**Kick-off: touchless desktop bin kit**

Schools and clubs that teach sensors and control want a small project that still earns its place on the desk afterwards. We will offer a kit that builds into an auto-opening trash can. Plan for 2,000 kits a year.

**Use**
- A hand held 80 mm in front of the bin opens the lid within 1 s. The lid shuts 2 s after the hand has gone.
- The lid lifts through 60 degrees by itself.
- With the power off, anyone can push the raised lid shut with no more than 2 N at its front edge, without harming the drive.
- For emptying, the lid opens wide by hand and stays there. In that position its edge must take a 20 N fingertip while someone holds the bin.
- The bin holds at least 0.25 litre below the mechanism, and 2 N of waste.

**Limits**
- With the lid shut, its own cables in place and no charger plugged in: 90 mm wide, 140 mm deep, 125 mm high.
- At most 260 g with its cells.
- Dry indoor use, sometimes on a sunny window desk.

**Must fit**
- The controller module that the courses already use: 43.2 x 17.8 mm, two rows of 15 pins at 2.54 mm pitch, rows 15.24 mm apart, 5 V logic.
- Power from disposable household cells or from a 5 V USB charger, chosen by one switch that can also turn everything off. Neither supply may feed the other.

**Building it**
- Learners assemble it with hand tools and no wet glue, and can take the box apart again.
- They must be able to see the working parts from outside.

Processes, materials and suppliers are open.

---

The bin's own loads are small: 2 N of waste on the floor and whatever the lid weighs. The hard loads come from hands. One is 20 N on the edge of the wide-open lid. The other is a push on the raised lid with the power off. I let those two settle the hinge and the drive.

**A box that learners can build and see through**

A moulded tub would leave little to build, and 2,000 a year is few for a mould. A glued box can't be opened again. I choose flat panels of clear 2.5 mm acrylic, laser-cut, with tabs and slots. The laser cuts each outline, slot and hole in one pass, and changes need only a new file. The sheet thickness has to be measured for each batch, because the side walls' slots are only 0.25 mm wider than it.

All four walls lean outward by 5 degrees, from a 62 mm foot to an 80 mm mouth. Between the floor and the servo's underside the mean section is about 40 cm² over 83 mm of height, so 0.33 litre. The sensor board and ties take about 0.02 of that.

The side walls' tabs locate the box, and four ties hold it shut. Each tie is a 45 mm nylon standoff on the rear wall, with a long M3 screw from the front. The standoff is shorter than the box, so the side walls' shoulders alone set the distance between front and rear. The upper screws are 40 mm long and the lower ones 25 mm, which gives 10 and 9 mm of thread. The screws lie level while the walls lean, so each head bears on its upper rim. I therefore limit them to finger tight: 0.03 N m / (0.2 x 3 mm) = 50 N.

**Lifting the lid without holding on to it**

A servo on the hinge line would have enough torque, but every hand on the lid would drag its gears, also for emptying. A rod has the same fault. I let an arm push the lid up from below and leave the two unconnected. The lid follows the arm down by its own weight, and a hand can lift it away at any time.

The lid weighs 19 g with its centre 38 mm from the hinge: 0.019 x 9.81 x 0.038 = 0.007 N m. The arm touches it at least 15 mm from the hinge, so it carries about 0.45 N. At the arm's 25 mm radius that is 0.011 N m. I budget 0.03 N m with friction and starting. A 9 g servo is rated at 0.10 N m and stalls at 0.16, so its plastic gears and plain bearing are lightly loaded in lifting.

The servo's axis runs from front to rear, and the arm sweeps across the bin. Parked 3 degrees above level, the arm clears the lid by 0.6 mm. Turned up by 40 degrees it holds the lid at 47 degrees, and the front edge has risen 57 mm. A 20 mm arm would reach only 39 degrees.

With the arm upright the lid would reach the 60 degrees asked. But there a push on the lid passes through the servo's axis and can't turn it back, so a hard push could break something. At 40 degrees, 1.3 N on the edge puts 1.3 x 77.5 / 19.6 = 5.1 N on the arm. After friction of 0.3 this leaves about 0.03 N m to turn an unpowered servo. Bare acrylic on acrylic rubs at 0.4 or more, and at 0.4 the push grows to about 2.3 N, so the arm needs PTFE tape under the lid, which isn't in the model yet. I put the safe push first, which leaves 47 degrees with this arm.

**Where the open lid rests**

Two tabs on the lid, 5 mm wide, turn in 6.2 mm holes in ears on the side walls. For emptying, the lid needs a stop. The moment is 20 N x 77.5 mm = 1.55 N m. A stop on the ear's own 6 mm radius would take 129 N a side. I let the lid fold back to 160 degrees onto a heel behind each ear, which touches 30 mm from the pivot. With the finger at the middle of the edge, each heel then takes 26 N and each tab 16 N. At a corner one heel takes nearly everything, 52 N, and its tab 20 x (77.5 / 30 - 1) = 32 N.

With the lid centred, the tab's load sits at worst at the hole's outer face, 3.3 mm from the lid's neck: 32 x 3.3 / (5 x 2.5² / 6) = 20 MPa. In 2 mm sheet it would be 32 MPa. The local peak at the root is higher, an estimated 35 MPa against about 70 at which acrylic breaks, so this goes on the test list. Heels that touched at 15 mm would leave 83 N on that tab, with a peak of about 92 MPa.

The heel is 8.6 mm deep where it leaves the ear, 21 mm from where the lid touches it: 52 x 21 / (2.5 x 8.6² / 6) = 35 MPa. In the rounded corner there I estimate a peak of 45, so it joins the tab on the test list.

**Seeing the hand**

An infrared sensor suffers from sun and dark sleeves, so I use 40 kHz ultrasound. At 80 mm the echo returns after 0.16 m / 343 m/s = 0.47 ms. A single transducer would still be ringing from its own pulse, so one can sends and another listens. Both are 16 mm across and stand through the front wall, 27 mm apart. Their FR4 board lies flat behind the wall on four M2 screws, and two slots in the wall clear its solder tails.

**Power and cables at the back**

Four AA cells weigh about 46 g more than four AAA, which would take the kit from 230 to 276 g. AAA it is. The holder sits low on the rear wall on a 4 mm foam pad, 1.2 mm clear of the lower tie heads and 1.0 mm above the table.

Above it an FR4 expansion board, 47 x 36 mm, carries the controller module in two socket strips. It stands on 10 mm spacers, so that its plugs rise above the servo's tail, which sticks out 13.4 mm. A three-position switch selects cells, off or USB, so neither supply can feed the other. The servo draws up to 0.7 A at a start and pulls the supply down, so the logic gets a step-up converter ahead of its 5 V regulator. These two and the boards' other small electronics aren't drawn.

The servo drops into a slot open at the top of the rear wall, with its lead already outside. Only the sensor's ribbon crosses the wall, through an open notch. The connectors, servo, cells and transducers are all bought. The two boards are etched in panels, and the foam pad is die-cut.

**Putting it together**

The kit brings the boards with their cans, sockets and switch soldered on, and the servo's horn with one hole drilled out to 2.2 mm for the arm's second screw. The rear wall gets the servo, arm, standoffs and spacers, then lies on its back with its top edge and the servo past the table's edge, since the servo's tail sticks out 3.4 mm further than the spacers and the heels will reach 28 mm behind the wall. The floor stands in its slots, and the side walls go in with the lid held between their ears. The front wall follows with its sensor, then the four front screws. Expansion board, holder, controller, plugs and cells go on from behind. The holder covers the lower rear screws, so the box is opened from the front.

**Check against the brief**

- Size: met in width, 80 mm of 90, and in height, 113 mm of 125 at the heels. The depth isn't settled: about 127 mm of 140 from the cans to the cable loops as drawn; the rigid parts span 117 mm. The leads' lengths have to be fixed and the loops measured on a built bin.
- Mass: met by estimate, 230 g of 260 with cells.
- Volume: met, about 0.31 litre up to the servo against 0.25, though the sensor's ribbon hangs down into it.
- Waste load: met. 2 N over the floor's 57 mm span gives under 1 MPa, against about 70 at break.
- Lid travel of 60 degrees: missed, 47 degrees in use. The arm must grow to 42 mm and stop 36.5 degrees above level: 42 x sin 36.5° = 25 mm, as high as an upright one. That moves the servo about 8 mm sideways, onto the ribbon's notch, so the rear wall's cut-outs, the cables and the arm's parked angle have to be worked out anew. It leaves the push at an estimated 1.5 N with friction of 0.3 but 2.1 N with 0.35, so the arm must rub on PTFE tape under the lid, and the push must be tested with both.
- Opening within 1 s: a reading every 60 ms plus a 0.5 s lift should meet it; to be tested.
- Sensing at 80 mm and shutting after 2 s: set in the program; to be tested, also in full sun.
- Heat on a sunny desk: not shown. How warm the cells and the pad's adhesive get behind glass has to be measured and compared with their makers' limits.
- Pushing shut with 2 N: missed as drawn, by the estimate for bare acrylic. With the tape it is estimated at 1.3 N, which also bends the servo's spline by an estimated 0.13 N m; to be tested on real servos.
- Lid staying open for emptying: missed. Its weight keeps it at 160 degrees while the bin stands, but a hand must hold it when the bin is tipped out. A catch on one heel must hold it against its weight and the shaking, and let go by hand; its form and grip have to be worked out and tried.
- 20 N on the open lid: to be tested at the middle of its edge, and still counted as missed at a corner. By the sums above the tab and the heel bear it there, but one ear takes the whole 1.55 N m, with only 2.9 mm of acrylic round its hole. The stress in that ring has to be worked out, and the ear made broader if it is too high. The bin must be held, since it weighs only 2.3 N.
- Controller module, both supplies, one switch: met for cells and charger. The module's own USB socket, used for programming, still feeds the logic with the switch off. The courses' module brings that socket with it, so I ask the buyer whether this may stay.
- Hand tools, no wet glue, reopening, visible parts: met. With bare boards and a plain horn, learners would need a soldering iron and a drill, so the kit brings its boards soldered and its horn drilled, which adds to its price.

Some weak spots remain. The tie screws can crack the acrylic if forced, above all at the 1.2 mm web between each lower tie hole and the floor's slot. The instructions must say finger tight, and the stress in that web at 50 N has to be worked out and the hole moved up if it is too high. The program must keep the servo under 45 degrees and keep its 0.5 s ramp: at full speed the lid may be thrown to an estimated 76 degrees, and further by a fast servo on new cells. The 42 mm arm must never pass its 36.5 degrees, and its tip is 42 / 25 = 1.7 times as fast, so without the ramp it could throw the lid right over. A powered servo resists a hand up to its stall torque; whether its gears survive a stronger push has to be tried. On a standing bin, the folded lid stays back until someone returns it.

The model that follows doesn't have the longer arm with its tape, the catch or a broader ear. All three questions hold up its release, and so does the buyer's answer about the USB socket.

design.py (build123d, millimetres) builds the pieces and their assembly, and ends with product, the parts list, where each made piece names the folder of its shop programs. Its other words: bodies: what moves as one, the first standing still; joins: how the copies of a body hold; joints: a tree, each at 0 in the pose drawn; holds_by: the pair that keeps a setting, or hand, or load; flexible: thin and springy; stops: copies that meet at the end of a range; followers: pushed along until they touch; cables: drawn only; order: each copy with the way it comes from, and how far; show: about six seconds of the product at work; carries: the load of its use; yearly: how many are made in a year; spec: the ratings, loads, sizes and flows of such a product; drives: what moves each axis; tools: tool points with their payload. Part 1 of 2:

FILE: design.py
"""Touchless desktop bin kit: a tapered clear acrylic bin whose lid a 9 g servo lifts when a hand comes near."""

import math

from build123d import *


# Bin: a square frustum of laser-cut panels. On a wall, heights run up the slope from its foot.
SHEET = 2.5  # set to each batch's measured thickness
LEAN = 5  # all four walls lean outward
FOOT = 62
WALL_H = 103
WALL_TOP_R, WALL_FOOT_R = 2, 1
REAR_H, REAR_STEP_H, REAR_CROWN_W = 100.5, 94, 68  # the rear wall stays under the lid's tail, and steps down under the ears
SIDE_INSET = 2.3  # front and rear wall stand out beyond the side walls
TAB, TAB_LEAD_IN, TAB_RELIEF, PLAY = 15, 0.5, 0.6, 0.25
SIDE_TABS = (27.5, 78)
FLOOR_TAB_X, FLOOR_Z = 15, 2
M2_HOLE, TIE_HOLE, WINDOW_R = 2.4, 3.5, 0.5

# Ties: a standoff and two screws draw front and rear wall onto the side walls' shoulders. The tabs carry the load,
# and the heads bear on leaning acrylic, so the screws go only finger tight (0.03 N m, 50 N); the nylon threads keep them.
UPPER_TIE, LOWER_TIE = (30.3, 87), (22.2, 7.8)  # x, z
STANDOFF_L, STANDOFF_AF = 45, 5.5
STANDOFF_THREAD = 13
UPPER_SCREW_L, LOWER_SCREW_L, REAR_SCREW_L = 40, 25, 10

# Lid and its hinge
LID_W, LID_R, LID_SHOULDER_R = 80, 1.5, 0.5
LID_NECK, LID_SHOULDER_Y = 69, 27.5
PIVOT_SPAN, EAR_R = 76.4, 6
PIVOT_Y = 37.5
PIVOT_W, PIVOT_HOLE, PIVOT_ROOT_R, PIVOT_LEAD_IN, LID_NECK_R = 5, 6.2, 1, 0.3, 3
LID_STOP = 160  # for emptying, the lid folds back by hand onto a heel behind each ear, clear of the cables
HEEL_L, HEEL_TIP, HEEL_R, HEEL_RELIEF = 31, 6, 1, 0.5  # only its tip touches, 30 from the pivot
EAR_ROOT_R, EAR_GAP = 3, 0.6

# SG90 micro servo, along its output from the underside of its ears
SERVO_H = 94  # on the rear wall
SERVO_L, SERVO_W, SERVO_SPAN, SERVO_PITCH, SERVO_OFFSET = 23, 12, 32.3, 28, 5.5
SERVO_EAR, SERVO_TOP, SERVO_CAP = 2.5, 6.8, 10.8
SERVO_EAR_HOLE, SERVO_CAP_D, SERVO_BOSS_D = 2.2, 11.6, 5.4
SERVO_BACK, SERVO_SEAMS, SERVO_OUTLET, SERVO_GEAR_PIN = 15.9, (-11.4, -1.5), -12.2, 6
SERVO_COLLAR, SERVO_PIN_D, SERVO_CAP_RIM, SERVO_CORNER = (3.8, 0.3), 1.2, 0.6, (3, 1.2)
SERVO_SLOT = (23.2, 12.5)  # open at the top: the servo drops in, and its lead never crosses the wall
SPLINE_D, SPLINE_ROOT, SPLINE_TEETH, SPLINE_TOP, SPLINE_THREAD = 4.8, 4.4, 20, 14, 5.5
OUTPUT_GEAR_D, OUTPUT_GEAR_ROOT, OUTPUT_GEAR_TEETH, OUTPUT_GEAR_T = 10, 8.2, 23, 2.8
SERVO_RANGE = (-85, 95)  # its whole travel
SERVO_OPEN = 40  # holds the lid at 47 degrees, far enough from dead centre for a hand on the lid to turn the servo back
HORN_HUB, HORN_T, HORN_ROOT_W, HORN_TIP_R = 7.2, 1.5, 6, 2
HORN_HOLE_D, HORN_HOLES, HORN_SCREW_AT = 1, (4.5, 6.5, 8.5, 10.5, 12.5, 14.5), 10.5
HORN_SOCKET, HORN_BORE = 2.7, 2.2
ARM_L, ARM_W, ARM_REST = 25, 11, 3
CABLE_NOTCH_W, CABLE_NOTCH_X, CABLE_NOTCH_H, CABLE_NOTCH_R = 10, 25, 90, 2
NOTCH_LEAD_IN = 1

# Sensor board, about the middle between its cans
BOARD_T, BOARD_W, BOARD_HOLE = 1.6, 47, 2.2
SENSOR_H = 78.5  # on the front wall
SENSOR_TIP, SENSOR_NOTCH, SENSOR_NOTCH_W, SENSOR_FOOT, SENSOR_CORNER = 18, 12.5, 29, 13.5, (4, 3)
SENSOR_R, SENSOR_SCREWS = 1, (42.2, 17.4)
CAN_D, CAN_MOUTH, CAN_PITCH, CAN_HOLE = 16, 13, 27, 16.5
CAN_L, CAN_WALL, CAN_BASE, CAN_PINS, CAN_PIN_D = 12, 0.6, 2, 10, 0.8
MESH_T, MESH_PITCH, MESH_GAP = 0.2, 0.9, 0.55
CONE_D, CONE_Z = 8, (6.5, 9)
SENSOR_SOCKET_Y, SENSOR_HEADER_Y = -3.3, -8.4
SOCKET_SLOT, HEADER_SLOT = (8.4, 3), (10.6, 3.2)  # the front wall clears the solder tails

# Expansion board, about its middle and seen from behind
MAIN_H, MAIN_R = 69.5, 3  # on the rear wall
MAIN_L, MAIN_SCREW_PITCH, MAIN_SCREW_Y = 36, 41, 15
SPACER_AF = 5
SPACER_L = 10  # the plugs stand clear above the servo's tail
TOP_ROW = 15.6
RIBBON_SOCKET_AT, SERVO_HEADER_AT, SPARE_SOCKET_AT = (-9, TOP_ROW), (0.8, TOP_ROW), (9.6, TOP_ROW)
MIDDLE_ROW, CORE_AT = 6.5, (0, -8.1)  # a 12 mm finger fits between the core board and the upper plugs
USB_C_AT, SWITCH_AT, CELL_SOCKET_AT = (-BOARD_W / 2, MIDDLE_ROW), (1.5, MIDDLE_ROW), (20, MIDDLE_ROW)

# Connectors: JST PH at 2 mm, pin headers at 2.54 mm
PH_PITCH, PH_PIN, PH_DRILL = 2, 0.5, 0.75
PH_END, PH_DEPTH, PH_OFFSET, PH_H, PH_WALL, PH_FLOOR, PH_MATED = 1.95, 4.5, -0.55, 6, 0.5, 1.6, 8
PITCH, PIN, PIN_DRILL, TAIL = 2.54, 0.64, 1.0, 3
CONTACT_GRIP = 0.04  # a contact is this much narrower than its pin
HEADER_PIN_L, ANGLED_PIN_H, ANGLED_PIN_L = 6, 3.8, 7.5
SERVO_PLUG_L, STRIP_H = 14, 8.5
CORE_L, CORE_W, CORE_ROWS, CORE_PINS = 43.2, 17.8, 15.24, 15  # Arduino Nano format
CORE_CHIP_X, CORE_BUTTON_X, CORE_USB_X, USB = -3, 8, -18.6, (9, 7.7, 4)  # USB mini-B
USB_C, USB_C_MOUTH, USB_C_TONGUE = (6.8, 8.94, 3.16), (6.2, 8.34, 2.56), (4.45, 6.69, 0.7)  # USB Type-C receptacle
USB_C_LEGS, USB_C_LEG_PITCH, USB_C_LEG, USB_C_SLOT = (2.6, 6.4), 8.64, (0.8, 0.3, 1), (1.2, 0.6)  # from its mouth
SWITCH, SWITCH_KNOB, SWITCH_THROW = (12.7, 6.7, 6.4), (3, 3, 9), 4  # cells, off, USB
SWITCH_PITCH, SWITCH_PIN, SWITCH_DRILL = 4.7, (0.6, 1.2), 1.6

# Holder for four IEC LR03 cells, about the middle of its back and seen from behind
HOLDER_L, HOLDER_W, HOLDER_END = 53, 49, 2
HOLDER_H = MAIN_H - (MAIN_L + HOLDER_W) / 2  # on the rear wall: the expansion board's lower edge locates and squares it
HOLDER_T, HOLDER_BACK, HOLDER_RIB_H, HOLDER_CLIP = 13, 1.2, 6, 10
HOLDER_LUGS, HOLDER_LUG_W, HOLDER_LUG_L = (12.8, 9.2), 1.6, 1.6
HOLDER_SLIT, HOLDER_SLIT_AT, HOLDER_VENT_AT = (1, 7), (-22.9, 17), (22.9, -15.7)
CELL_D, CELL_L, CELL_PIP, CELL_PITCH, CELL_BAY, CELL_MOUTH = 10.3, 44.3, (3.7, 1.2), 11.8, 10.5, 9.7
STRIP_T, STRIP_W, STUD_D, STUD_L, RIVET_D, RIVET_HEAD = 0.3, 7, 4, 0.9, 2, (3.4, 0.4)
SPRING_WIRE, SPRING_R, SPRING_TURNS, SPRING_PRELOAD = 0.5, (3.2, 1.4), 3, 0.2
PAD, PAD_H, PAD_R = (30, 20), 29.3, 0.5
PAD_T = 4  # clears the lower screw heads by 1.2

PAN_HEADS = {2: (4, 1.6), 3: (5.6, 2.4)}  # ISO 7045: across, high
NUT_AF, NUT_T = 4, 1.6  # ISO 4032 M2
LOCK_NUT_T, LOCK_NUT_COLLAR = 2.2, (3.8, 3.2)  # M2 with a nylon insert

SIN, COS, TAN = (f(math.radians(LEAN)) for f in (math.sin, math.cos, math.tan))
EDGE_LEAN = math.degrees(math.atan(SIN))  # a panel's edge in its own plane
RIM_Z = WALL_H * COS + SHEET * SIN
PIVOT_Z = RIM_Z + SHEET / 2
MAIN_SCREWS = [(side * MAIN_SCREW_PITCH / 2, y) for y in (MAIN_SCREW_Y, CORE_AT[1]) for side in (-1, 1)]
USB_C_FEET = [(x, side * USB_C_LEG_PITCH / 2) for x in USB_C_LEGS for side in (-1, 1)]
CELL_Z = HOLDER_BACK + CELL_BAY / 2
BAY_L = HOLDER_L - 2 * HOLDER_END
CELL_ROWS = [(1.5 - row) * CELL_PITCH for row in range(4)]
SPRING_L = BAY_L - 2 * STRIP_T - STUD_L - CELL_L + SPRING_PRELOAD
ON_EDGE = (Align.CENTER, Align.MIN)
ON_FACE = (Align.CENTER, Align.CENTER, Align.MIN)
UNDER_FACE = (Align.CENTER, Align.CENTER, Align.MAX)


def outside(z):
    """From the bin's middle to the outer face of the front or rear wall, at height z."""
    return FOOT / 2 + z * TAN


def inside(z):
    return outside(z) - SHEET / COS


def up_wall(z):
    """How far up the slope the middle of a wall's thickness reaches height z."""
    return (z - SHEET / 2 * SIN) / COS


def row(count, pitch, at=(0, 0)):
    return [(at[0] + (k - (count - 1) / 2) * pitch, at[1]) for k in range(count)]


def corners(width, height):
    return [(x * width / 2, y * height / 2) for y in (1, -1) for x in (-1, 1)]


def toothed(tip, root, teeth):
    """The corners of a serrated outline."""
    flank = ((root, -0.3), (tip, -0.12), (tip, 0.12), (root, 0.3))
    return [(d / 2 * math.cos(a := math.tau * (k + part) / teeth), d / 2 * math.sin(a)) for k in range(teeth) for d, part in flank]


def tab():
    """A tab that points along +x from an edge on the y axis."""
    with BuildSketch(mode=Mode.PRIVATE) as outline:
        Rectangle(2 * SHEET, TAB)
        chamfer(outline.vertices().group_by(Axis.X)[-1], TAB_LEAD_IN)
    return outline.sketch


def tab_reliefs():
    with BuildSketch(mode=Mode.PRIVATE) as reliefs:
        with GridLocations(0, TAB + TAB_RELIEF / 2, 1, 2):
            Circle(TAB_RELIEF / 2)
    return reliefs.sketch


def end_wall(corner_h):
    """What front and rear wall share: the outline up to its top corners, six slots and four tie holes."""
    top = FOOT / 2 + corner_h * SIN
    sill, lintel = (FLOOR_Z - SHEET * SIN) / COS, (FLOOR_Z + SHEET) / COS + PLAY
    with BuildSketch(mode=Mode.PRIVATE) as wall:
        Polygon((-FOOT / 2, 0), (FOOT / 2, 0), (top, corner_h), (-top, corner_h), align=None)
        fillet(wall.vertices().group_by(Axis.Y)[-1], WALL_TOP_R)
        fillet(wall.vertices().group_by(Axis.Y)[0], WALL_FOOT_R)
        for side in (-1, 1):
            for height in SIDE_TABS:
                x = outside(height * COS + SHEET / 2 * SIN) - SIDE_INSET - SHEET / 2 / COS
                with Locations((side * x, height)):
                    Rectangle(SHEET + PLAY, TAB + PLAY, rotation=-side * EDGE_LEAN, mode=Mode.SUBTRACT)
            with Locations((side * FLOOR_TAB_X, (sill + lintel) / 2)):
                Rectangle(TAB + PLAY, lintel - sill, mode=Mode.SUBTRACT)
            with Locations(*[(side * x, up_wall(z)) for x, z in (UPPER_TIE, LOWER_TIE)]):
                Circle(TIE_HOLE / 2, mode=Mode.SUBTRACT)
    return wall.sketch


def make_front_wall():
    with BuildPart() as wall:
        extrude(end_wall(WALL_H), amount=SHEET)
        with Locations((0, SENSOR_H, SHEET)):
            with Locations(*row(2, CAN_PITCH)):
                Hole(CAN_HOLE / 2)
            with Locations(*corners(*SENSOR_SCREWS)):
                Hole(M2_HOLE / 2)
        with BuildSketch():
            for slot, y in ((SOCKET_SLOT, SENSOR_SOCKET_Y), (HEADER_SLOT, SENSOR_HEADER_Y)):
                with Locations((0, SENSOR_H + y)):
                    RectangleRounded(*slot, WINDOW_R)
        extrude(amount=SHEET, mode=Mode.SUBTRACT)
    return wall.part


def make_rear_wall():
    slot_w, slot_h = SERVO_SLOT
    with BuildPart() as wall:
        with BuildSketch() as outline:
            add(end_wall(REAR_STEP_H))
            with Locations((0, REAR_STEP_H)):
                Rectangle(REAR_CROWN_W, REAR_H - REAR_STEP_H, align=ON_EDGE)
            with Locations((0, SERVO_H - slot_h / 2)):
                RectangleRounded(slot_w, REAR_H, WINDOW_R, align=ON_EDGE, mode=Mode.SUBTRACT)
            with Locations(*row(2, 2 * CABLE_NOTCH_X, (0, CABLE_NOTCH_H))):
                RectangleRounded(CABLE_NOTCH_W, REAR_H, CABLE_NOTCH_R, align=ON_EDGE, mode=Mode.SUBTRACT)
            fillet(outline.vertices().group_by(Axis.Y)[-1], NOTCH_LEAD_IN)
        extrude(amount=SHEET)
        with Locations((0, SERVO_H, SHEET)), Locations(*row(2, SERVO_PITCH)):
            Hole(M2_HOLE / 2)
        with Locations((0, MAIN_H, SHEET)), Locations(*MAIN_SCREWS):
            Hole(M2_HOLE / 2)
    return wall.part


def make_side_wall():
    """The ear is at +x; turned over, the same piece serves on the other side."""
    pivot, ear_foot = (PIVOT_Y, up_wall(PIVOT_Z)), REAR_STEP_H + EAR_GAP
    foot, front, rear = (inside(v * COS) for v in (FLOOR_Z, WALL_H, ear_foot))
    heights = [height + SHEET / 2 * TAN for height in SIDE_TABS]
    tabs = [Location((side * inside(v * COS), v), 90 - side * (90 + EDGE_LEAN)) for side in (-1, 1) for v in heights]
    lid_face = Location(pivot, 180 - LID_STOP) * Pos(0, -SHEET / 2 * (1 + TAN))  # of the folded lid, on the leaning wall's inner edge
    chin, tip, root = (tuple(point(lid_face, *p))[:2] for p in ((HEEL_L, -HEEL_TIP), (HEEL_L, 0), (0, -HEEL_RELIEF)))
    knee, throat, brow = (PIVOT_Y + EAR_R, ear_foot), (PIVOT_Y + EAR_R, pivot[1]), (PIVOT_Y - EAR_R, WALL_H)
    with BuildPart() as wall:
        with BuildSketch() as outline:
            Polygon((-foot, FLOOR_Z), (foot, FLOOR_Z), (rear, ear_foot), knee, chin, tip, root, (PIVOT_Y, WALL_H), (-front, WALL_H), align=None)
            with Locations(pivot):
                Circle(EAR_R)
            for places, radius in (([knee, throat, brow], EAR_ROOT_R), ([chin, tip], HEEL_R), ([(rear, ear_foot)], EAR_GAP)):
                fillet([outline.vertices().sort_by_distance(place)[0] for place in places], radius)
            with Locations(*tabs):
                add(tab())
                add(tab_reliefs(), mode=Mode.SUBTRACT)
        extrude(amount=SHEET)
        with Locations((*pivot, SHEET)):
            Hole(PIVOT_HOLE / 2)
    return wall.part


def make_floor():
    half_x, half_y = inside(FLOOR_Z) - SIDE_INSET - PLAY / 2, inside(FLOOR_Z) - PLAY / 4
    with BuildPart() as floor:
        with BuildSketch():
            Rectangle(2 * half_x, 2 * half_y)
            with Locations(*[Location((x, side * half_y), side * 90) for x in (-FLOOR_TAB_X, FLOOR_TAB_X) for side in (-1, 1)]):
                add(tab())
                add(tab_reliefs(), mode=Mode.SUBTRACT)
        extrude(amount=SHEET)
    return floor.part


def make_lid():
    """The hinge runs along x at y = 0."""
    front, shoulder = -LID_W / 2 - PIVOT_Y, LID_SHOULDER_Y - PIVOT_Y
    with BuildPart() as lid:
        with BuildSketch() as plan:
            with Locations((0, front)):
                Rectangle(LID_W, shoulder - front, align=ON_EDGE)
            fillet(plan.vertices().group_by(Axis.Y)[0], LID_R)
            fillet(plan.vertices().group_by(Axis.Y)[-1], LID_SHOULDER_R)
            with Locations((0, shoulder)):
                Rectangle(LID_NECK, -shoulder, align=ON_EDGE)
            Rectangle(PIVOT_SPAN, PIVOT_W)
            for y, radius in ((shoulder, LID_NECK_R), (-PIVOT_W / 2, PIVOT_ROOT_R)):
                fillet([v for v in plan.vertices() if abs(abs(v.X) - LID_NECK / 2) + abs(v.Y - y) < 0.01], radius)
            chamfer([v for v in plan.vertices() if abs(abs(v.X) - PIVOT_SPAN / 2) < 0.01], PIVOT_LEAD_IN)
        extrude(amount=SHEET)
    return lid.part


def make_lift_arm():
    with BuildPart() as arm:
        with BuildSketch():
            with Locations((-ARM_L / 2, 0)):
                SlotCenterToCenter(ARM_L, ARM_W)
        extrude(amount=SHEET)
        with Locations((0, 0, SHEET), (-HORN_SCREW_AT, 0, SHEET)):
            Hole(M2_HOLE / 2)
    return arm.part


def make_sensor_board():
    half, (cut_x, cut_y) = BOARD_W / 2, SENSOR_CORNER
    right = [(half - cut_x, -SENSOR_FOOT), (half, cut_y - SENSOR_FOOT), (half, SENSOR_TIP), (SENSOR_NOTCH_W / 2, SENSOR_NOTCH)]
    with BuildPart() as board:
        with BuildSketch() as outline:
            Polygon(*right, *[(-x, y) for x, y in reversed(right)], align=None)
            fillet(outline.vertices(), SENSOR_R)
        extrude(amount=BOARD_T)
        with Locations((0, 0, BOARD_T)):
            with Locations(*corners(*SENSOR_SCREWS)):
                Hole(BOARD_HOLE / 2)
            with Locations(*row(2, CAN_PITCH)), Locations(*row(2, CAN_PINS)):
                Hole(PIN_DRILL / 2)
            with Locations(*row(4, PH_PITCH, (0, SENSOR_SOCKET_Y))):
                Hole(PH_DRILL / 2)
            with Locations(*row(4, PITCH, (0, SENSOR_HEADER_Y))):
                Hole(PIN_DRILL / 2)
    return board.part


def make_expansion_board():
    with BuildPart() as board:
        with BuildSketch():
            RectangleRounded(BOARD_W, MAIN_L, MAIN_R)
            with Locations(USB_C_AT), Locations(*USB_C_FEET):
                SlotOverall(*USB_C_SLOT, mode=Mode.SUBTRACT)
        extrude(amount=BOARD_T)
        with Locations((0, 0, BOARD_T)):
            with Locations(*MAIN_SCREWS):
                Hole(BOARD_HOLE / 2)
            with Locations(*row(4, PH_PITCH, RIBBON_SOCKET_AT), *row(3, PH_PITCH, SPARE_SOCKET_AT)):
                Hole(PH_DRILL / 2)
            with Locations(CELL_SOCKET_AT), GridLocations(0, PH_PITCH, 1, 2):
                Hole(PH_DRILL / 2)
            with Locations(*row(3, PITCH, SERVO_HEADER_AT)):
                Hole(PIN_DRILL / 2)
            with Locations(CORE_AT), GridLocations(PITCH, CORE_ROWS, CORE_PINS, 2):
                Hole(PIN_DRILL / 2)
            with Locations(*row(3, SWITCH_PITCH, SWITCH_AT)):
                Hole(SWITCH_DRILL / 2)
    return board.part


def make_holder_pad():
    with BuildPart() as pad:
        with BuildSketch():
            RectangleRounded(*PAD, PAD_R)
        extrude(amount=PAD_T)
    return pad.part


# Bought parts


def make_servo_case():
    """Motor, potentiometer, driver board and the four spur stages (261:1) are inside it."""
    with BuildPart() as case:
        with BuildSketch(Plane.XY.offset(-SERVO_BACK)), Locations((-SERVO_OFFSET, 0)):
            RectangleRounded(SERVO_L, SERVO_W, 0.7)
        extrude(amount=SERVO_BACK + SERVO_TOP)
        chamfer(case.edges().group_by(Axis.Z)[0] + case.edges().group_by(Axis.Z)[-1], 0.2)
        with BuildSketch(), Locations((-SERVO_OFFSET, 0)):  # ears, each with a collar round its slotted hole
            RectangleRounded(SERVO_SPAN, SERVO_W, 0.5)
        extrude(amount=SERVO_EAR)
        with Locations((-SERVO_OFFSET, 0, SERVO_EAR)), Locations(*row(2, SERVO_PITCH)):
            Cylinder(SERVO_COLLAR[0] / 2, SERVO_COLLAR[1], align=ON_FACE)
        with BuildSketch(), Locations((-SERVO_OFFSET, 0)):
            with Locations(*row(2, SERVO_PITCH)):
                Circle(SERVO_EAR_HOLE / 2)
            with Locations(*row(2, SERVO_SPAN)):
                Rectangle(SERVO_SPAN - SERVO_PITCH, 1.2)
        extrude(amount=SERVO_TOP, mode=Mode.SUBTRACT)
        with BuildSketch(Plane.XY.offset(SERVO_TOP - 1)):  # cap over the output gear and the gear pin
            Circle(SERVO_CAP_D / 2)
            with Locations((-SERVO_GEAR_PIN / 2, 0)):
                SlotCenterToCenter(SERVO_GEAR_PIN, SERVO_BOSS_D)
        extrude(amount=SERVO_CAP - SERVO_TOP + 1)
        chamfer(case.edges().group_by(Axis.Z)[-1], 0.2)
        with BuildSketch(Plane.XY.offset(SERVO_CAP)):  # the cap is sunk inside its rim, round the output's bush and the pin's end
            Circle(SERVO_CAP_D / 2 - SERVO_CAP_RIM)
            with Locations((-SERVO_GEAR_PIN / 2, 0)):
                SlotCenterToCenter(SERVO_GEAR_PIN, SERVO_BOSS_D - 2 * SERVO_CAP_RIM)
            Circle(HORN_HUB / 2, mode=Mode.SUBTRACT)
            with Locations((-SERVO_GEAR_PIN, 0)):
                Circle(SERVO_PIN_D / 2, mode=Mode.SUBTRACT)
        extrude(amount=-0.2, mode=Mode.SUBTRACT)
        for z in SERVO_SEAMS:  # bottom cover, body and top cap
            with BuildSketch(Plane.XY.offset(z)), Locations((-SERVO_OFFSET, 0)):
                Rectangle(SERVO_L + 1, SERVO_W + 1)
                RectangleRounded(SERVO_L - 0.3, SERVO_W - 0.3, 0.6, mode=Mode.SUBTRACT)
            extrude(amount=0.2, mode=Mode.SUBTRACT)
        relief_w, relief_h = SERVO_CORNER
        with Locations((-SERVO_OFFSET, 0, -SERVO_BACK)), Locations(*corners(SERVO_L - relief_w, SERVO_W - relief_w)):  # case screws in corner reliefs
            Box(relief_w, relief_w, relief_h, align=ON_FACE, mode=Mode.SUBTRACT)
            with Locations((0, 0, relief_h)):
                Cylinder(1, 0.7, align=UNDER_FACE)
            Box(1.2, 0.3, relief_h - 0.3, align=ON_FACE, mode=Mode.SUBTRACT)
            Box(0.3, 1.2, relief_h - 0.3, align=ON_FACE, mode=Mode.SUBTRACT)
        with Locations((SERVO_L / 2 - SERVO_OFFSET, 0, SERVO_OUTLET)):  # lead outlet
            Box(2, 4, 1.4, mode=Mode.SUBTRACT)
        with Locations((0, 0, SERVO_TOP)):
            Cylinder(OUTPUT_GEAR_D / 2 + 0.15, OUTPUT_GEAR_T + 0.2, align=ON_FACE, mode=Mode.SUBTRACT)
        Cylinder(SPLINE_D / 2 + 0.03, SERVO_CAP, align=ON_FACE, mode=Mode.SUBTRACT)
    return case.part


def make_servo_output():
    with BuildPart() as output:
        with Locations((0, 0, 0.1)):
            Cylinder(SPLINE_D / 2, SERVO_CAP, align=ON_FACE)
        with BuildSketch(Plane.XY.offset(SERVO_TOP + 0.1)):
            Polygon(*toothed(OUTPUT_GEAR_D, OUTPUT_GEAR_ROOT, OUTPUT_GEAR_TEETH), align=None)
        extrude(amount=OUTPUT_GEAR_T)
        with BuildSketch(Plane.XY.offset(SERVO_CAP)):
            Polygon(*toothed(SPLINE_D - 0.02, SPLINE_ROOT, SPLINE_TEETH), align=None)
        extrude(amount=SPLINE_TOP - SERVO_CAP)
        with Locations((0, 0, SPLINE_TOP)):
            Hole(1, SPLINE_THREAD)
    return output.part


def make_horn():
    """It stands on the end of the spline. The kit brings it with one of its holes drilled out for the arm's screw."""
    tip = HORN_HOLES[-1]
    with BuildPart() as horn:
        with BuildSketch():
            with BuildLine():
                Polyline((-tip, -HORN_TIP_R), (0, -HORN_ROOT_W / 2), (0, HORN_ROOT_W / 2), (-tip, HORN_TIP_R))
                ThreePointArc((-tip, HORN_TIP_R), (-tip - HORN_TIP_R, 0), (-tip, -HORN_TIP_R))
            make_face()
        extrude(amount=HORN_T)
        with Locations((0, 0, HORN_T)):
            Cylinder(HORN_HUB / 2, HORN_T + HORN_SOCKET, align=UNDER_FACE)
        with BuildSketch():
            Polygon(*toothed(SPLINE_D, SPLINE_ROOT + 0.02, SPLINE_TEETH), align=None)
        extrude(amount=-HORN_SOCKET, mode=Mode.SUBTRACT)
        with Locations((0, 0, HORN_T)):
            Hole(HORN_BORE / 2)
            for r in HORN_HOLES:
                with Locations((-r, 0)):
                    Hole((HORN_BORE if r == HORN_SCREW_AT else HORN_HOLE_D) / 2)
    return horn.part


def make_can():
    outer, lip = CAN_D / 2, CAN_L - CAN_WALL
    with BuildPart() as can:
        with BuildSketch(Plane.XZ) as section:
            Polygon((outer - CAN_WALL, 0), (outer, 0), (outer, CAN_L), (CAN_MOUTH / 2, CAN_L), (CAN_MOUTH / 2, lip), (outer - CAN_WALL, lip), align=None)
            fillet(section.vertices().group_by(Axis.Y)[-1].sort_by(Axis.X)[-1], 0.4)
        revolve(axis=Axis.Z)
    return can.part


def make_can_mesh():
    count = round(CAN_MOUTH / MESH_PITCH) + 1
    openings = [place for place in GridLocations(MESH_PITCH, MESH_PITCH, count, count).locations if place.position.length < CAN_MOUTH / 2]
    with BuildPart() as mesh:
        with BuildSketch(Plane.XY.offset(CAN_L - CAN_WALL)):
            Circle(CAN_D / 2 - CAN_WALL)
            with Locations(*openings):
                Rectangle(MESH_GAP, MESH_GAP, mode=Mode.SUBTRACT)
        extrude(amount=-MESH_T)
    return mesh.part


def make_can_base():
    with BuildPart() as base:
        Cylinder(CAN_D / 2 - CAN_WALL, CAN_BASE, align=ON_FACE)
        Cylinder(2.5, CONE_Z[0] - 1, align=ON_FACE)  # carries the piezo disc at its node
        with Locations((0, 0, CAN_BASE)):
            Cylinder(1.7, CAN_L, align=ON_FACE, mode=Mode.SUBTRACT)
        with Locations(*row(2, CAN_PINS)):
            Cylinder(CAN_PIN_D / 2, TAIL, align=UNDER_FACE)
    return base.part


def make_can_cone():
    """The piezo disc and the cone that it drives."""
    r, (root, rim) = CONE_D / 2, CONE_Z
    with BuildPart() as cone:
        with BuildSketch(Plane.XZ):
            Polygon((0, root - 1), (r, root - 1), (r, root - 0.4), (0.8, root - 0.4), (0.8, root), (r, rim - 0.2), (r, rim), (0.8, root + 0.3), (0, root + 0.3), align=None)
        revolve(axis=Axis.Z)
    return cone.part


def make_ph_socket(ways):
    length = (ways - 1) * PH_PITCH + 2 * PH_END
    with BuildPart() as socket:
        with Locations((0, PH_OFFSET)):
            Box(length, PH_DEPTH, PH_H, align=ON_FACE)
            with Locations((0, 0, PH_FLOOR)):
                Box(length - 2 * PH_WALL, PH_DEPTH - 2 * PH_WALL, PH_H, align=ON_FACE, mode=Mode.SUBTRACT)
                with Locations((0, PH_DEPTH / 2)):  # keyway
                    Box(length - 4.7, 3 * PH_WALL, PH_H, align=ON_FACE, mode=Mode.SUBTRACT)
        with Locations((0, 0, -TAIL)), Locations(*row(ways, PH_PITCH)):
            Box(PH_PIN, PH_PIN, TAIL + PH_H - 1, align=ON_FACE)
    return socket.part


def make_ph_plug(ways):
    """Drawn where it sits in its socket."""
    length = (ways - 1) * PH_PITCH + 2 * PH_END
    with BuildPart() as plug:
        with Locations((0, PH_OFFSET, PH_FLOOR)):
            Box(length - 2 * PH_WALL, PH_DEPTH - 2 * PH_WALL, PH_MATED - PH_FLOOR, align=ON_FACE)
            chamfer(plug.edges().group_by(Axis.Z)[0], 0.3)
            with Locations((0, PH_DEPTH / 2 - PH_WALL, 1)):  # key
                Box(length - 4.9, 2 * PH_WALL, PH_MATED - PH_FLOOR - 1, align=ON_FACE)
        with Locations((0, PH_OFFSET, PH_MATED)):  # grip
            Box(length, PH_DEPTH, 1, align=UNDER_FACE)
        with Locations(*row(ways, PH_PITCH)):
            Box(PH_PIN - CONTACT_GRIP, PH_PIN - CONTACT_GRIP, PH_H - 0.5, align=ON_FACE, mode=Mode.SUBTRACT)
            with Locations((0, 0, PH_MATED)):
                Hole(0.75, 1.5)
    return plug.part


def make_header_strip(ways):
    with BuildPart() as strip:
        with BuildSketch():
            with Locations(*row(ways, PITCH)):
                RegularPolygon(PITCH / 2, 8, major_radius=False, rotation=22.5)
            Rectangle((ways - 1) * PITCH, PITCH / 2)
            with Locations(*row(ways, PITCH)):
                Rectangle(PIN, PIN, mode=Mode.SUBTRACT)
        extrude(amount=PITCH)
    return strip.part


def make_header_pin():
    with BuildPart() as pin:
        with Locations((0, 0, -TAIL)):
            Box(PIN, PIN, TAIL + PITCH + HEADER_PIN_L, align=ON_FACE)
        chamfer(pin.edges().filter_by(Plane.XY), 0.15)
    return pin.part


def make_angled_pin():
    with BuildPart() as pin:
        with BuildLine(Plane.YZ):
            FilletPolyline((0, -TAIL), (0, ANGLED_PIN_H), (-ANGLED_PIN_L, ANGLED_PIN_H), radius=0.8)
        with BuildSketch(Plane.XY.offset(-TAIL)):
            Rectangle(PIN, PIN)
        sweep()
    return pin.part


def make_servo_plug():
    with BuildPart() as plug:
        Box(3 * PITCH, PITCH, SERVO_PLUG_L, align=ON_FACE)
        chamfer(plug.edges().filter_by(Axis.Z).group_by(Axis.Y)[0], 0.5)  # its polarity bevels
        with Locations(*row(3, PITCH)):
            Box(PIN - CONTACT_GRIP, PIN - CONTACT_GRIP, HEADER_PIN_L + 1, align=ON_FACE, mode=Mode.SUBTRACT)
            with Locations((0, 0, SERVO_PLUG_L)):
                Box(1.6, 1.6, 3, align=UNDER_FACE, mode=Mode.SUBTRACT)
    return plug.part


def make_socket_strip():
    with BuildPart() as strip:
        Box(CORE_PINS * PITCH, PITCH, STRIP_H, align=ON_FACE)
        with Locations(*row(CORE_PINS, PITCH)):
            Box(PIN, 0.4, TAIL, align=UNDER_FACE)
            with Locations((0, 0, STRIP_H)):
                Box(PIN - CONTACT_GRIP, PIN - CONTACT_GRIP, HEADER_PIN_L + 0.5, align=UNDER_FACE, mode=Mode.SUBTRACT)
    return strip.part


def make_core_board():
    """It stands on the tops of the socket strips, with its USB end at -x."""
    with BuildPart() as core:
        with BuildSketch(Plane.XY.offset(PITCH)):
            RectangleRounded(CORE_L, CORE_W, 0.8)
            with Locations(*corners(CORE_L - PITCH, CORE_ROWS)):
                Circle(0.8, mode=Mode.SUBTRACT)
        extrude(amount=BOARD_T)
        with GridLocations(0, CORE_ROWS, 1, 2):
            Box(CORE_PINS * PITCH, PITCH - 0.1, PITCH, align=ON_FACE)
        with Locations((0, 0, -HEADER_PIN_L)), GridLocations(PITCH, CORE_ROWS, CORE_PINS, 2):
            Box(PIN, PIN, HEADER_PIN_L + PITCH + BOARD_T + 1, align=ON_FACE)
        with Locations((-8, 0, PITCH)):  # USB bridge
            Box(10, 4, 1.5, align=UNDER_FACE)
        with Locations((12, 0, PITCH)):  # 5 V regulator
            Box(3.5, 6.5, 1.6, align=UNDER_FACE)
    return core.part


def make_core_chip():
    with BuildPart() as chip:  # 8-bit controller in TQFP-32
        Box(7, 7, 1.2, align=ON_FACE)
        chamfer(chip.edges().group_by(Axis.Z)[-1], 0.2)
        with PolarLocations(4, 4), GridLocations(0, 0.8, 1, 8):
            Box(1.2, 0.35, 0.5, align=ON_FACE)
    return chip.part


def make_core_usb():
    length, width, height = USB
    with BuildPart() as usb:
        Box(length, width, height, align=ON_FACE)
        chamfer(usb.edges().filter_by(Axis.X).group_by(Axis.Z)[0], 0.8)
        offset(amount=-0.4, openings=usb.faces().sort_by(Axis.X)[0])
        with Locations((0.8, 0, height * 0.6)):
            Box(length - 2, 5, 1)
    return usb.part


def make_core_button():
    with BuildPart() as button:  # reset
        Box(3, 4, 1.5, align=ON_FACE)
        Cylinder(0.9, 2, align=ON_FACE)
    return button.part


def make_usb_c_socket():
    """Its mouth is at x = 0 and faces -x."""
    length, width, height = USB_C
    with BuildPart() as socket:
        with BuildSketch(Plane.YZ), Locations((0, height / 2)):
            RectangleRounded(width, height, 0.4 * height)
        extrude(amount=length)
        with Locations(*USB_C_FEET):
            Box(*USB_C_LEG, align=UNDER_FACE)
            Box(*USB_C_LEG[:2], height / 2, align=ON_FACE)
        with BuildSketch(Plane.YZ), Locations((0, height / 2)):
            SlotOverall(*USB_C_MOUTH[1:])
        extrude(amount=USB_C_MOUTH[0], mode=Mode.SUBTRACT)
        with Locations((USB_C_MOUTH[0], 0, height / 2)):
            Box(*USB_C_TONGUE, align=(Align.MAX, Align.CENTER, Align.CENTER))
    return socket.part


def make_switch_body():
    length, width, height = SWITCH
    with BuildPart() as body:
        Box(length, width, height, align=ON_FACE)
        with Locations((0, 0, height - 0.4)):
            Box(2 * SWITCH_KNOB[0] + SWITCH_THROW, width - 1, 2, align=UNDER_FACE, mode=Mode.SUBTRACT)
            Box(SWITCH_KNOB[0] + SWITCH_THROW, SWITCH_KNOB[1] + 0.1, 1, align=ON_FACE, mode=Mode.SUBTRACT)
        with Locations(*row(3, SWITCH_PITCH)):
            Box(*SWITCH_PIN, TAIL, align=UNDER_FACE)
    return body.part


def make_switch_slider():
    with BuildPart() as slider:
        with Locations((0, 0, SWITCH[2] - 0.45)):
            Box(2 * SWITCH_KNOB[0] - 0.1, SWITCH[1] - 1.1, 1.9, align=UNDER_FACE)
            Box(*SWITCH_KNOB, align=ON_FACE)
        chamfer(slider.edges().group_by(Axis.Z)[-1], 0.2)
    return slider.part


def make_cell_holder():
    with BuildPart() as holder:
        with BuildSketch():
            RectangleRounded(HOLDER_L, HOLDER_W, 1)
        extrude(amount=HOLDER_T)
        fillet(holder.edges().group_by(Axis.Z)[0], 0.8)
        with BuildSketch(Plane.YZ), Locations(*[(y, CELL_Z) for y in CELL_ROWS]):  # four bays with snap lips
            Circle(CELL_BAY / 2)
            Rectangle(CELL_MOUTH, HOLDER_T, align=(Align.CENTER, Align.MIN))
        extrude(amount=BAY_L / 2, both=True, mode=Mode.SUBTRACT)
        with Locations((0, 0, HOLDER_RIB_H)):  # finger room between the clips
            Box(BAY_L - 2 * HOLDER_CLIP, HOLDER_W, HOLDER_T, align=ON_FACE, mode=Mode.SUBTRACT)
        with Locations((0, 0, HOLDER_BACK)), Locations(*row(2, BAY_L - 2)):  # room for the contact strips
            Box(2, 3 * CELL_PITCH + CELL_MOUTH, HOLDER_T, align=ON_FACE, mode=Mode.SUBTRACT)
        with BuildSketch():
            with Locations(HOLDER_SLIT_AT):
                Rectangle(*HOLDER_SLIT)
            with Locations(*row(2, 2 * HOLDER_VENT_AT[0], (0, HOLDER_VENT_AT[1]))):
                Circle(0.6)
            with Locations(*[(BAY_L / 2 - 0.6, y) for y in HOLDER_LUGS]):
                Rectangle(1.2, 2)
        extrude(amount=HOLDER_BACK, mode=Mode.SUBTRACT)
        for end in (Plane.YZ, Plane.YZ.rotated((0, 0, 180))):  # rivet holes
            with Locations(end.offset(HOLDER_L / 2)), Locations(*row(4, CELL_PITCH, (0, CELL_Z))):
                CounterBoreHole(RIVET_D / 2, RIVET_HEAD[0] / 2, RIVET_HEAD[1], HOLDER_END)
    return holder.part


def contact_rivet(stud):
    """Holds a strip on the end wall; the one that meets a cell's plus pole has a stud."""
    head_d, head_t = RIVET_HEAD
    with BuildPart(mode=Mode.PRIVATE) as rivet:
        Cylinder(RIVET_D / 2, HOLDER_END, align=UNDER_FACE)
        with Locations((0, 0, -HOLDER_END)):
            Cylinder(head_d / 2, head_t, align=ON_FACE)
        if stud:
            Cylinder(STUD_D / 2, STRIP_T + STUD_L, align=ON_FACE)
            chamfer(rivet.edges().group_by(Axis.Z)[-1], STUD_L / 2)
    return rivet.part


def make_holder_link():
    """Joins the spring of one bay, at -x, to the stud of the next."""
    with BuildPart() as link:
        with BuildSketch():
            SlotCenterToCenter(CELL_PITCH, STRIP_W)
        extrude(amount=STRIP_T)
        for side in (-1, 1):
            with Locations((side * CELL_PITCH / 2, 0)):
                add(contact_rivet(stud=side > 0))
    return link.part


def holder_terminal(run):
    """An end contact, with its strip led along the holder's back to a solder lug."""
    lane = HOLDER_BACK + 0.6 - CELL_Z
    with BuildSketch(mode=Mode.PRIVATE) as strip:
        Circle(STRIP_W / 2)
        with Locations((0, lane)):
            Rectangle(HOLDER_LUG_W, -lane, align=(Align.CENTER, Align.MIN))
        with Locations((run / 2, lane)):
            Rectangle(abs(run) + HOLDER_LUG_W, 1.2)
        with Locations((run, lane)):
            Rectangle(HOLDER_LUG_W, CELL_Z + lane + HOLDER_LUG_L, align=(Align.CENTER, Align.MAX))
    return strip.sketch


def make_holder_plus():
    with BuildPart() as plus:
        extrude(holder_terminal(CELL_ROWS[0] - HOLDER_LUGS[0]), amount=STRIP_T)
        add(contact_rivet(stud=True))
    return plus.part


def make_holder_minus():
    with BuildPart() as minus:
        extrude(holder_terminal(CELL_ROWS[3] - HOLDER_LUGS[1]), amount=STRIP_T)
        add(contact_rivet(stud=False))
    return minus.part


def make_holder_spring():
    """A conical coil, from its wide end to the cell. It is about 8 long when free and is drawn squeezed"""
    wide, narrow = SPRING_R
    steps = [k / (8 * SPRING_TURNS) for k in range(8 * SPRING_TURNS + 1)]
    turn = [Vector(wide + (narrow - wide) * t, 0, SPRING_WIRE / 2 + (SPRING_L - SPRING_WIRE) * t).rotate(Axis.Z, 360 * SPRING_TURNS * t) for t in steps]
    with BuildPart() as spring:
        with BuildLine() as coil:
            Spline(*turn)
        with BuildSketch(Plane(coil.line @ 0, z_dir=coil.line % 0)):
            with BuildLine():
                for start in (0, 120, 240):
                    CenterArc((0, 0), SPRING_WIRE / 2, start, 120)
            make_face()
        sweep(is_frenet=True)
    return spring.part


def make_cell():
    pip_d, pip_l = CELL_PIP
    with BuildPart() as cell:
        Cylinder(CELL_D / 2, CELL_L - pip_l, align=ON_FACE)
        fillet(cell.edges().filter_by(GeomType.CIRCLE), 0.45)
        Cylinder(pip_d / 2, CELL_L, align=ON_FACE)
    return cell.part


def make_standoff():
    with BuildPart() as standoff:
        with BuildSketch():
            RegularPolygon(STANDOFF_AF / 2, 6, major_radius=False)
        extrude(amount=STANDOFF_L)
        with Locations(Plane.XY.offset(STANDOFF_L), Plane.YX):
            Hole(1.5, STANDOFF_THREAD)
    return standoff.part


def make_spacer():
    with BuildPart() as spacer:
        with BuildSketch():
            RegularPolygon(SPACER_AF / 2, 6, major_radius=False)
            Circle(1, mode=Mode.SUBTRACT)
        extrude(amount=SPACER_L)
    return spacer.part


def make_screw(d, length):
    """A pan head screw with a cross recess."""
    across, high = PAN_HEADS[d]
    tip_r, tip_l = 0.38 * d, 0.12 * d
    with BuildPart() as screw:
        with BuildSketch(Plane.XZ):
            with BuildLine():
                Polyline((0.3 * across, high), (0, high), (0, -length), (tip_r, -length), (d / 2, tip_l - length), (d / 2, 0), (across / 2, 0), (across / 2, 0.45 * high))
                RadiusArc((across / 2, 0.45 * high), (0.3 * across, high), -0.8 * high)
            make_face()
        revolve(axis=Axis.Z)
        for plane in (Plane.XZ, Plane.YZ):
            with BuildSketch(plane):
                Polygon((-0.1 * d, 0.25 * high), (0.1 * d, 0.25 * high), (0.29 * across, high), (-0.29 * across, high), align=None)
            extrude(amount=0.12 * d, both=True, mode=Mode.SUBTRACT)
    return screw.part


def make_nut():
    with BuildPart() as nut:
        Cylinder(NUT_AF * 0.58, NUT_T, align=ON_FACE)
        chamfer(nut.edges().filter_by(GeomType.CIRCLE), 0.28)
        with BuildSketch():
            RegularPolygon(NUT_AF / 2, 6, major_radius=False)
            Circle(1, mode=Mode.SUBTRACT)
        extrude(amount=NUT_T, mode=Mode.INTERSECT)
    return nut.part


def make_lock_nut():
    wide, narrow = LOCK_NUT_COLLAR
    with BuildPart() as nut:
        add(make_nut())
        with Locations((0, 0, NUT_T)):
            Cone(wide / 2, narrow / 2, LOCK_NUT_T - NUT_T, align=ON_FACE)
        Cylinder(1, LOCK_NUT_T, align=ON_FACE, mode=Mode.SUBTRACT)
    return nut.part


# Frames. A wall's is on its inner face, with y up the slope and z outward; only the left wall's is on its outer face, with z inward.
OVER = Rot(0, 180, 0)
FRONT = Pos(0, -FOOT / 2, 0) * Rot(90 + LEAN, 0, 0) * Pos(0, 0, -SHEET)
REAR = Rot(0, 0, 180) * FRONT
RIGHT = Pos(-SIDE_INSET, 0, 0) * Rot(0, 0, 90) * FRONT
LEFT = Pos(SIDE_INSET - FOOT / 2, 0, 0) * Rot(0, 0, 90) * Rot(90 - LEAN, 0, 0)
LID = Pos(0, PIVOT_Y, RIM_Z)
SERVO = REAR * Pos(-SERVO_OFFSET, SERVO_H, 0) * OVER
HORN = SERVO * Pos(0, 0, SPLINE_TOP) * Rot(0, 0, -ARM_REST)
SENSOR = FRONT * Pos(0, SENSOR_H, 0) * OVER
SENSOR_TOP = SENSOR * Pos(0, 0, BOARD_T)
CANS = [FRONT * Pos(x, y) for x, y in row(2, CAN_PITCH, (0, SENSOR_H))]
MAIN = REAR * Pos(0, MAIN_H, SHEET + SPACER_L)
MAIN_TOP = MAIN * Pos(0, 0, BOARD_T)
CORE = MAIN_TOP * Pos(*CORE_AT, STRIP_H)
CORE_TOP = CORE * Pos(0, 0, PITCH + BOARD_T)
HOLDER = REAR * Pos(0, HOLDER_H, SHEET + PAD_T)
UPPER_TIES, LOWER_TIES = ([(side * x, z) for side in (-1, 1)] for x, z in (UPPER_TIE, LOWER_TIE))
PH_4_SEATS = [SENSOR_TOP * Pos(0, SENSOR_SOCKET_Y), MAIN_TOP * Pos(*RIBBON_SOCKET_AT)]
PH_2_SEAT, SERVO_PLUG_SEAT = MAIN_TOP * Pos(*CELL_SOCKET_AT) * Rot(0, 0, 90), MAIN_TOP * Pos(*SERVO_HEADER_AT, PITCH)


def tie_head(x, z, end):
    """A level screw at the front (-1) or rear (1); its head bears on the leaning wall with its upper rim."""
    return Pos(x, end * outside(z + PAN_HEADS[3][0] / 2), z) * Rot(-90 * end, 0, 0)


def bay_end(y, end):
    """On an end wall of the holder, with z into the bay and y out of the holder."""
    return HOLDER * Location(Plane((end * BAY_L / 2, y, CELL_Z), x_dir=(0, -end, 0), z_dir=(-end, 0, 0)))


def point(frame, x=0.0, y=0.0, z=0.0):
    return (frame * Pos(x, y, z)).position


def normal(frame):
    return point(frame, z=1) - point(frame)

MINUS_ENDS = [bay_end(y, (-1, 1)[k % 2]) * Pos(0, 0, STRIP_T) for k, y in enumerate(CELL_ROWS)]

if __name__ == "__main__":
    side_wall, standoff, spacer, nut, cell = make_side_wall(), make_standoff(), make_spacer(), make_nut(), make_cell()
    m2x6, m2x8, lock_nut = make_screw(2, 6), make_screw(2, 8), make_lock_nut()
    upper_screw, lower_screw, rear_screw = (make_screw(3, length) for length in (UPPER_SCREW_L, LOWER_SCREW_L, REAR_SCREW_L))
    can, mesh, base, cone = make_can(), make_can_mesh(), make_can_base(), make_can_cone()
    socket_4, plug_4, header_pin, angled_pin, strip = make_ph_socket(4), make_ph_plug(4), make_header_pin(), make_angled_pin(), make_socket_strip()
    link, spring = make_holder_link(), make_holder_spring()
    servo_holes = row(2, SERVO_PITCH, (-SERVO_OFFSET, 0))
    assembly = Compound(children=[
        REAR * make_rear_wall(),  # Rear wall-1
        FRONT * make_front_wall(),  # Front wall-1
        LEFT * side_wall,  # Side wall-1
        RIGHT * side_wall,  # Side wall-2
        Pos(0, 0, FLOOR_Z) * make_floor(),  # Floor-1
        LID * make_lid(),  # Lid-1
        *[Pos(x, inside(z - STANDOFF_AF / 2), z) * Rot(90, 0, 0) * standoff for x, z in UPPER_TIES + LOWER_TIES],  # Standoff
        *[tie_head(x, z, -1) * upper_screw for x, z in UPPER_TIES],  # Upper tie screw
        *[tie_head(x, z, -1) * lower_screw for x, z in LOWER_TIES],  # Lower tie screw
        *[tie_head(x, z, 1) * rear_screw for x, z in UPPER_TIES + LOWER_TIES],  # Rear tie screw
        SERVO * make_servo_case(),  # Servo case-1
        HORN * Pos(0, 0, -SPLINE_TOP) * make_servo_output(),  # Servo output-1
        HORN * make_horn(),  # Horn-1
        HORN * Pos(0, 0, HORN_T) * make_lift_arm(),  # Lift arm-1
        *[SENSOR * Pos(x, y, -SHEET) * OVER * m2x6 for x, y in corners(*SENSOR_SCREWS)],  # Screw M2x6
        *[MAIN * Pos(x, y, -SPACER_L - SHEET) * OVER * m2x6 for x, y in MAIN_SCREWS],  # Screw M2x6
        *[MAIN_TOP * Pos(x, y) * m2x6 for x, y in MAIN_SCREWS],  # Screw M2x6
        *[SERVO * Pos(x, y, SERVO_EAR + SERVO_COLLAR[1]) * m2x8 for x, y in servo_holes],  # Screw M2x8
        *[HORN * Pos(x, 0, HORN_T + SHEET) * m2x8 for x in (0, -HORN_SCREW_AT)],  # Screw M2x8
        *[SERVO * Pos(x, y, -SHEET) * OVER * lock_nut for x, y in servo_holes],  # Lock nut M2
        HORN * Pos(-HORN_SCREW_AT, 0) * OVER * lock_nut,  # Lock nut M2-3
        *[SENSOR_TOP * Pos(x, y) * nut for x, y in corners(*SENSOR_SCREWS)],  # Nut M2
        *[MAIN * Pos(x, y, -SPACER_L) * spacer for x, y in MAIN_SCREWS],  # Spacer
        SENSOR * make_sensor_board(),  # Sensor board-1
        *[place * can for place in CANS],  # Transducer can
        *[place * mesh for place in CANS],  # Transducer mesh
        *[place * base for place in CANS],  # Transducer base
        *[place * cone for place in CANS],  # Transducer cone
        SENSOR_TOP * Pos(0, SENSOR_HEADER_Y) * make_header_strip(4),  # Angled header-1
        *[SENSOR_TOP * Pos(x, y) * angled_pin for x, y in row(4, PITCH, (0, SENSOR_HEADER_Y))],  # Angled header pin
        MAIN * make_expansion_board(),  # Expansion board-1
        *[place * socket_4 for place in PH_4_SEATS],  # Ribbon socket
        *[place * plug_4 for place in PH_4_SEATS],  # Ribbon plug
        MAIN_TOP * Pos(*SPARE_SOCKET_AT) * make_ph_socket(3),  # Spare socket-1
        PH_2_SEAT * make_ph_socket(2),  # Battery socket-1
        PH_2_SEAT * make_ph_plug(2),  # Battery plug-1
        MAIN_TOP * Pos(*USB_C_AT) * make_usb_c_socket(),  # Power socket-1
        MAIN_TOP * Pos(*SERVO_HEADER_AT) * make_header_strip(3),  # Servo header-1
        *[MAIN_TOP * Pos(x, y) * header_pin for x, y in row(3, PITCH, SERVO_HEADER_AT)],  # Servo header pin
        SERVO_PLUG_SEAT * make_servo_plug(),  # Servo plug-1
        *[CORE * Pos(0, side * CORE_ROWS / 2, -STRIP_H) * strip for side in (-1, 1)],  # Socket strip
        CORE * make_core_board(),  # Core board-1
        CORE_TOP * Pos(CORE_CHIP_X, 0) * Rot(0, 0, 45) * make_core_chip(),  # Core controller-1
        CORE_TOP * Pos(CORE_USB_X, 0) * make_core_usb(),  # Core USB socket-1
        CORE_TOP * Pos(CORE_BUTTON_X, 0) * make_core_button(),  # Core reset button-1
        MAIN_TOP * Pos(*SWITCH_AT) * make_switch_body(),  # Switch body-1
        MAIN_TOP * Pos(*SWITCH_AT) * Pos(SWITCH_THROW / 2, 0) * make_switch_slider(),  # Switch slider-1
        REAR * Pos(0, PAD_H, SHEET) * make_holder_pad(),  # Holder pad-1
        HOLDER * make_cell_holder(),  # Cell holder-1
        *[bay_end(CELL_ROWS[k] - CELL_PITCH / 2, end) * Rot(0, 0, 90 - 90 * end) * link for k, end in enumerate((-1, 1, -1))],  # Holder link
        bay_end(CELL_ROWS[0], 1) * make_holder_plus(),  # Holder plus terminal-1
        bay_end(CELL_ROWS[3], 1) * make_holder_minus(),  # Holder minus terminal-1
        *[place * spring for place in MINUS_ENDS],  # Holder spring
        *[place * Pos(0, 0, SPRING_L - SPRING_PRELOAD) * cell for place in MINUS_ENDS],  # Cell
    ])

# Cable ways: the middle line of each lead between its ends, and the direction in which its cores lie side by side
ACROSS, UPRIGHT = (1, 0, 0), (0, 0, 1)
RIBBON_D, SERVO_LEAD_D, CELL_LEAD_D = 1.3, 1.2, 1.4
RIBBON_WAY = [(1, -19, 73), (3.5, -17.5, 62), (5.5, -17, 50), (8, -10, 43), (11, -2.5, 47.5), (14, 4, 57), (18, 13, 71), (22, 24, 85), (25, 38, 93.5),
              (27, 48, 98.5), (29.5, 57, 103), (27.5, 66, 97.5), (20.5, 70, 89), (12.5, 66, 83.5)]
SERVO_LEAD_WAY = [(17, 49, 94.5), (22, 50.5, 101), (25.5, 53, 105.5), (30, 61, 107.5), (31.5, 68, 104), (24, 75, 96), (12, 78, 88), (2.5, 75, 83)]
PLUS_WAY = [(-29.5, 39, 41.5), (-30, 43, 48), (-28, 46, 53.5), (-26.5, 51, 56), (-25, 58, 58), (-22, 63.5, 62.5), (-20.5, 63.5, 71)]
MINUS_WAY = [(-29.5, 38.5, 37.5), (-31.5, 43.5, 44), (-31, 50.5, 55), (-29, 55, 58), (-25.5, 61.5, 61.5), (-23.5, 63.5, 66), (-21, 61.5, 71)]


def wire(d, finish, start, middle, end):
    """One insulated wire: start and end are a point and a direction, and it runs smoothly through the points between."""
    stops = [start[0], *map(Vector, middle), end[0]]
    ways = [start[1], *[((b - a).normalized() + (c - b).normalized()).normalized() for a, b, c in zip(stops, stops[1:], stops[2:])], end[1]]
    return {"d": d, "finish": finish, "through": [["bin", stop, heading] for stop, heading in zip(stops, ways)]}


def beside(line, across, shift):
    """A line that keeps its distance from the given one, starting on the side that across points to."""
    points, side, shifted = [Vector(p) for p in line], Vector(across), []
    for k, here in enumerate(points):
        along = (points[min(k + 1, len(points) - 1)] - points[max(k - 1, 0)]).normalized()
        side = (side - along * side.dot(along)).normalized()
        shifted.append(here + side * shift)
    return shifted


def copies(name, *numbers):
    return [f"{name}-{n}" for n in numbers]


def put(names, direction, travel):
    return {"put": [names] if isinstance(names, str) else names, "from": direction, "travel": travel}


FORWARD, BACKWARD, UP_REAR = normal(FRONT), normal(REAR), point(REAR, y=1) - point(REAR)
SERVO_NAME = "SG90 micro servo 9 g, 4.8 to 6 V, 0.16 N m at stall, with three-core lead"
CAN_NAME = "ultrasonic transducer 16 mm 40 kHz"
CORE_NAME = "Arduino Nano format controller module, ATmega328P 16 MHz, 5 V, USB"
SWITCH_NAME = "slide switch, SPDT on-off-on, 4.7 mm pitch, 2 A"
HOLDER_NAME = "battery holder 4 x AAA 6 V with leads"
TRANSDUCERS = [[f"Transducer {part}-{n}" for part in ("can", "mesh", "base", "cone")] for n in (1, 2)]
CORE_PARTS = ["Core board-1", "Core controller-1", "Core USB socket-1", "Core reset button-1"]
HOLDER_PARTS = ["Cell holder-1", "Holder plus terminal-1", "Holder minus terminal-1", *copies("Holder link", 1, 2, 3), *copies("Holder spring", 1, 2, 3, 4)]
ANGLED_PINS, SERVO_PINS, CELLS = copies("Angled header pin", 1, 2, 3, 4), copies("Servo header pin", 1, 2, 3), copies("Cell", 1, 2, 3, 4)
CLEAR = {"material": "acrylic", "finish": "clear"}
NYLON = {"material": "PA6", "finish": "white plastic"}
BLACK = {"material": "ABS", "finish": "black plastic"}
CONTACT = {"material": "brass C260", "finish": "nickel"}
HOLDER_STEEL = {"bought": HOLDER_NAME, "material": "spring steel", "finish": "nickel"}

product = {
    "name": "Touchless desktop bin kit",
    "yearly": 2000,
    "pieces": {
        "Front wall": {"folder": "front_wall", **CLEAR},
        "Rear wall": {"folder": "rear_wall", **CLEAR},
        "Side wall": {"folder": "side_wall", **CLEAR},
        "Floor": {"folder": "floor", **CLEAR},
        "Lid": {"folder": "lid", **CLEAR},
        "Lift arm": {"folder": "lift_arm", **CLEAR},
        "Sensor board": {"folder": "sensor_board", "material": "FR4", "finish": "black plastic"},
        "Expansion board": {"folder": "expansion_board", "material": "FR4", "finish": "black plastic"},
        "Holder pad": {"folder": "holder_pad", "material": "foam", "finish": "#4a4a4e rubber"},
        "Standoff": {"bought": "nylon hex standoff M3x45, female at both ends", **NYLON, "grams": 1.1, "threads": [
            {"male": False, "d": 3, "pitch": 0.5, "from": [0, 0, 0], "to": [0, 0, STANDOFF_THREAD]},
            {"male": False, "d": 3, "pitch": 0.5, "from": [0, 0, STANDOFF_L], "to": [0, 0, STANDOFF_L - STANDOFF_THREAD]}]},
        "Spacer": {"bought": f"nylon hex spacer M2x{SPACER_L}, tapped through", **NYLON, "grams": 0.2, "threads": [
            {"male": False, "d": 2, "pitch": 0.4, "from": [0, 0, 0], "to": [0, 0, SPACER_L]}]},
        "Upper tie screw": {"bought": f"long pan head screw M3x{UPPER_SCREW_L}, cross recess", "material": "cold-heading steel C10C", "finish": "zinc steel", "grams": 2.1, "threads": [
            {"male": True, "d": 3, "pitch": 0.5, "from": [0, 0, 0], "to": [0, 0, -UPPER_SCREW_L]}]},
        "Lower tie screw": {"bought": f"ISO7045 M3x{LOWER_SCREW_L}"},
        "Rear tie screw": {"bought": f"ISO7045 M3x{REAR_SCREW_L}"},
        "Screw M2x6": {"bought": "ISO7045 M2x6"},
        "Screw M2x8": {"bought": "ISO7045 M2x8"},
        "Nut M2": {"bought": "ISO4032 M2"},
        "Lock nut M2": {"bought": "ISO10511 M2"},
        "Servo case": {"bought": SERVO_NAME, "material": "PC", "finish": "#1535c8 plastic", "grams": 8.6},
        "Servo output": {"bought": SERVO_NAME, "material": "acetal (POM)", "finish": "white plastic", "grams": 0.4, "threads": [
            {"male": False, "d": 2, "pitch": 0.4, "from": [0, 0, SPLINE_TOP], "to": [0, 0, SPLINE_TOP - SPLINE_THREAD]}]},
        "Horn": {"bought": "single-arm horn for a 4.8 mm 20-tooth spline", **NYLON, "grams": 0.2},
        "Transducer can": {"bought": CAN_NAME, "material": "aluminium 5052-H32", "finish": "aluminium", "inside": "black paint", "grams": 1},
        "Transducer mesh": {"bought": CAN_NAME, "material": "stainless steel 304", "finish": "blackened steel", "grams": 0.1},
        "Transducer base": {"bought": CAN_NAME, **BLACK, "grams": 0.7},
        "Transducer cone": {"bought": CAN_NAME, "material": "aluminium 5052-H32", "finish": "aluminium", "grams": 0.3},
        "Angled header": {"bought": "angled pin header 1x4, 2.54 mm, 3 A", **BLACK, "grams": 0.1},
        "Angled header pin": {"bought": "angled pin header 1x4, 2.54 mm, 3 A", **CONTACT, "grams": 0.05},
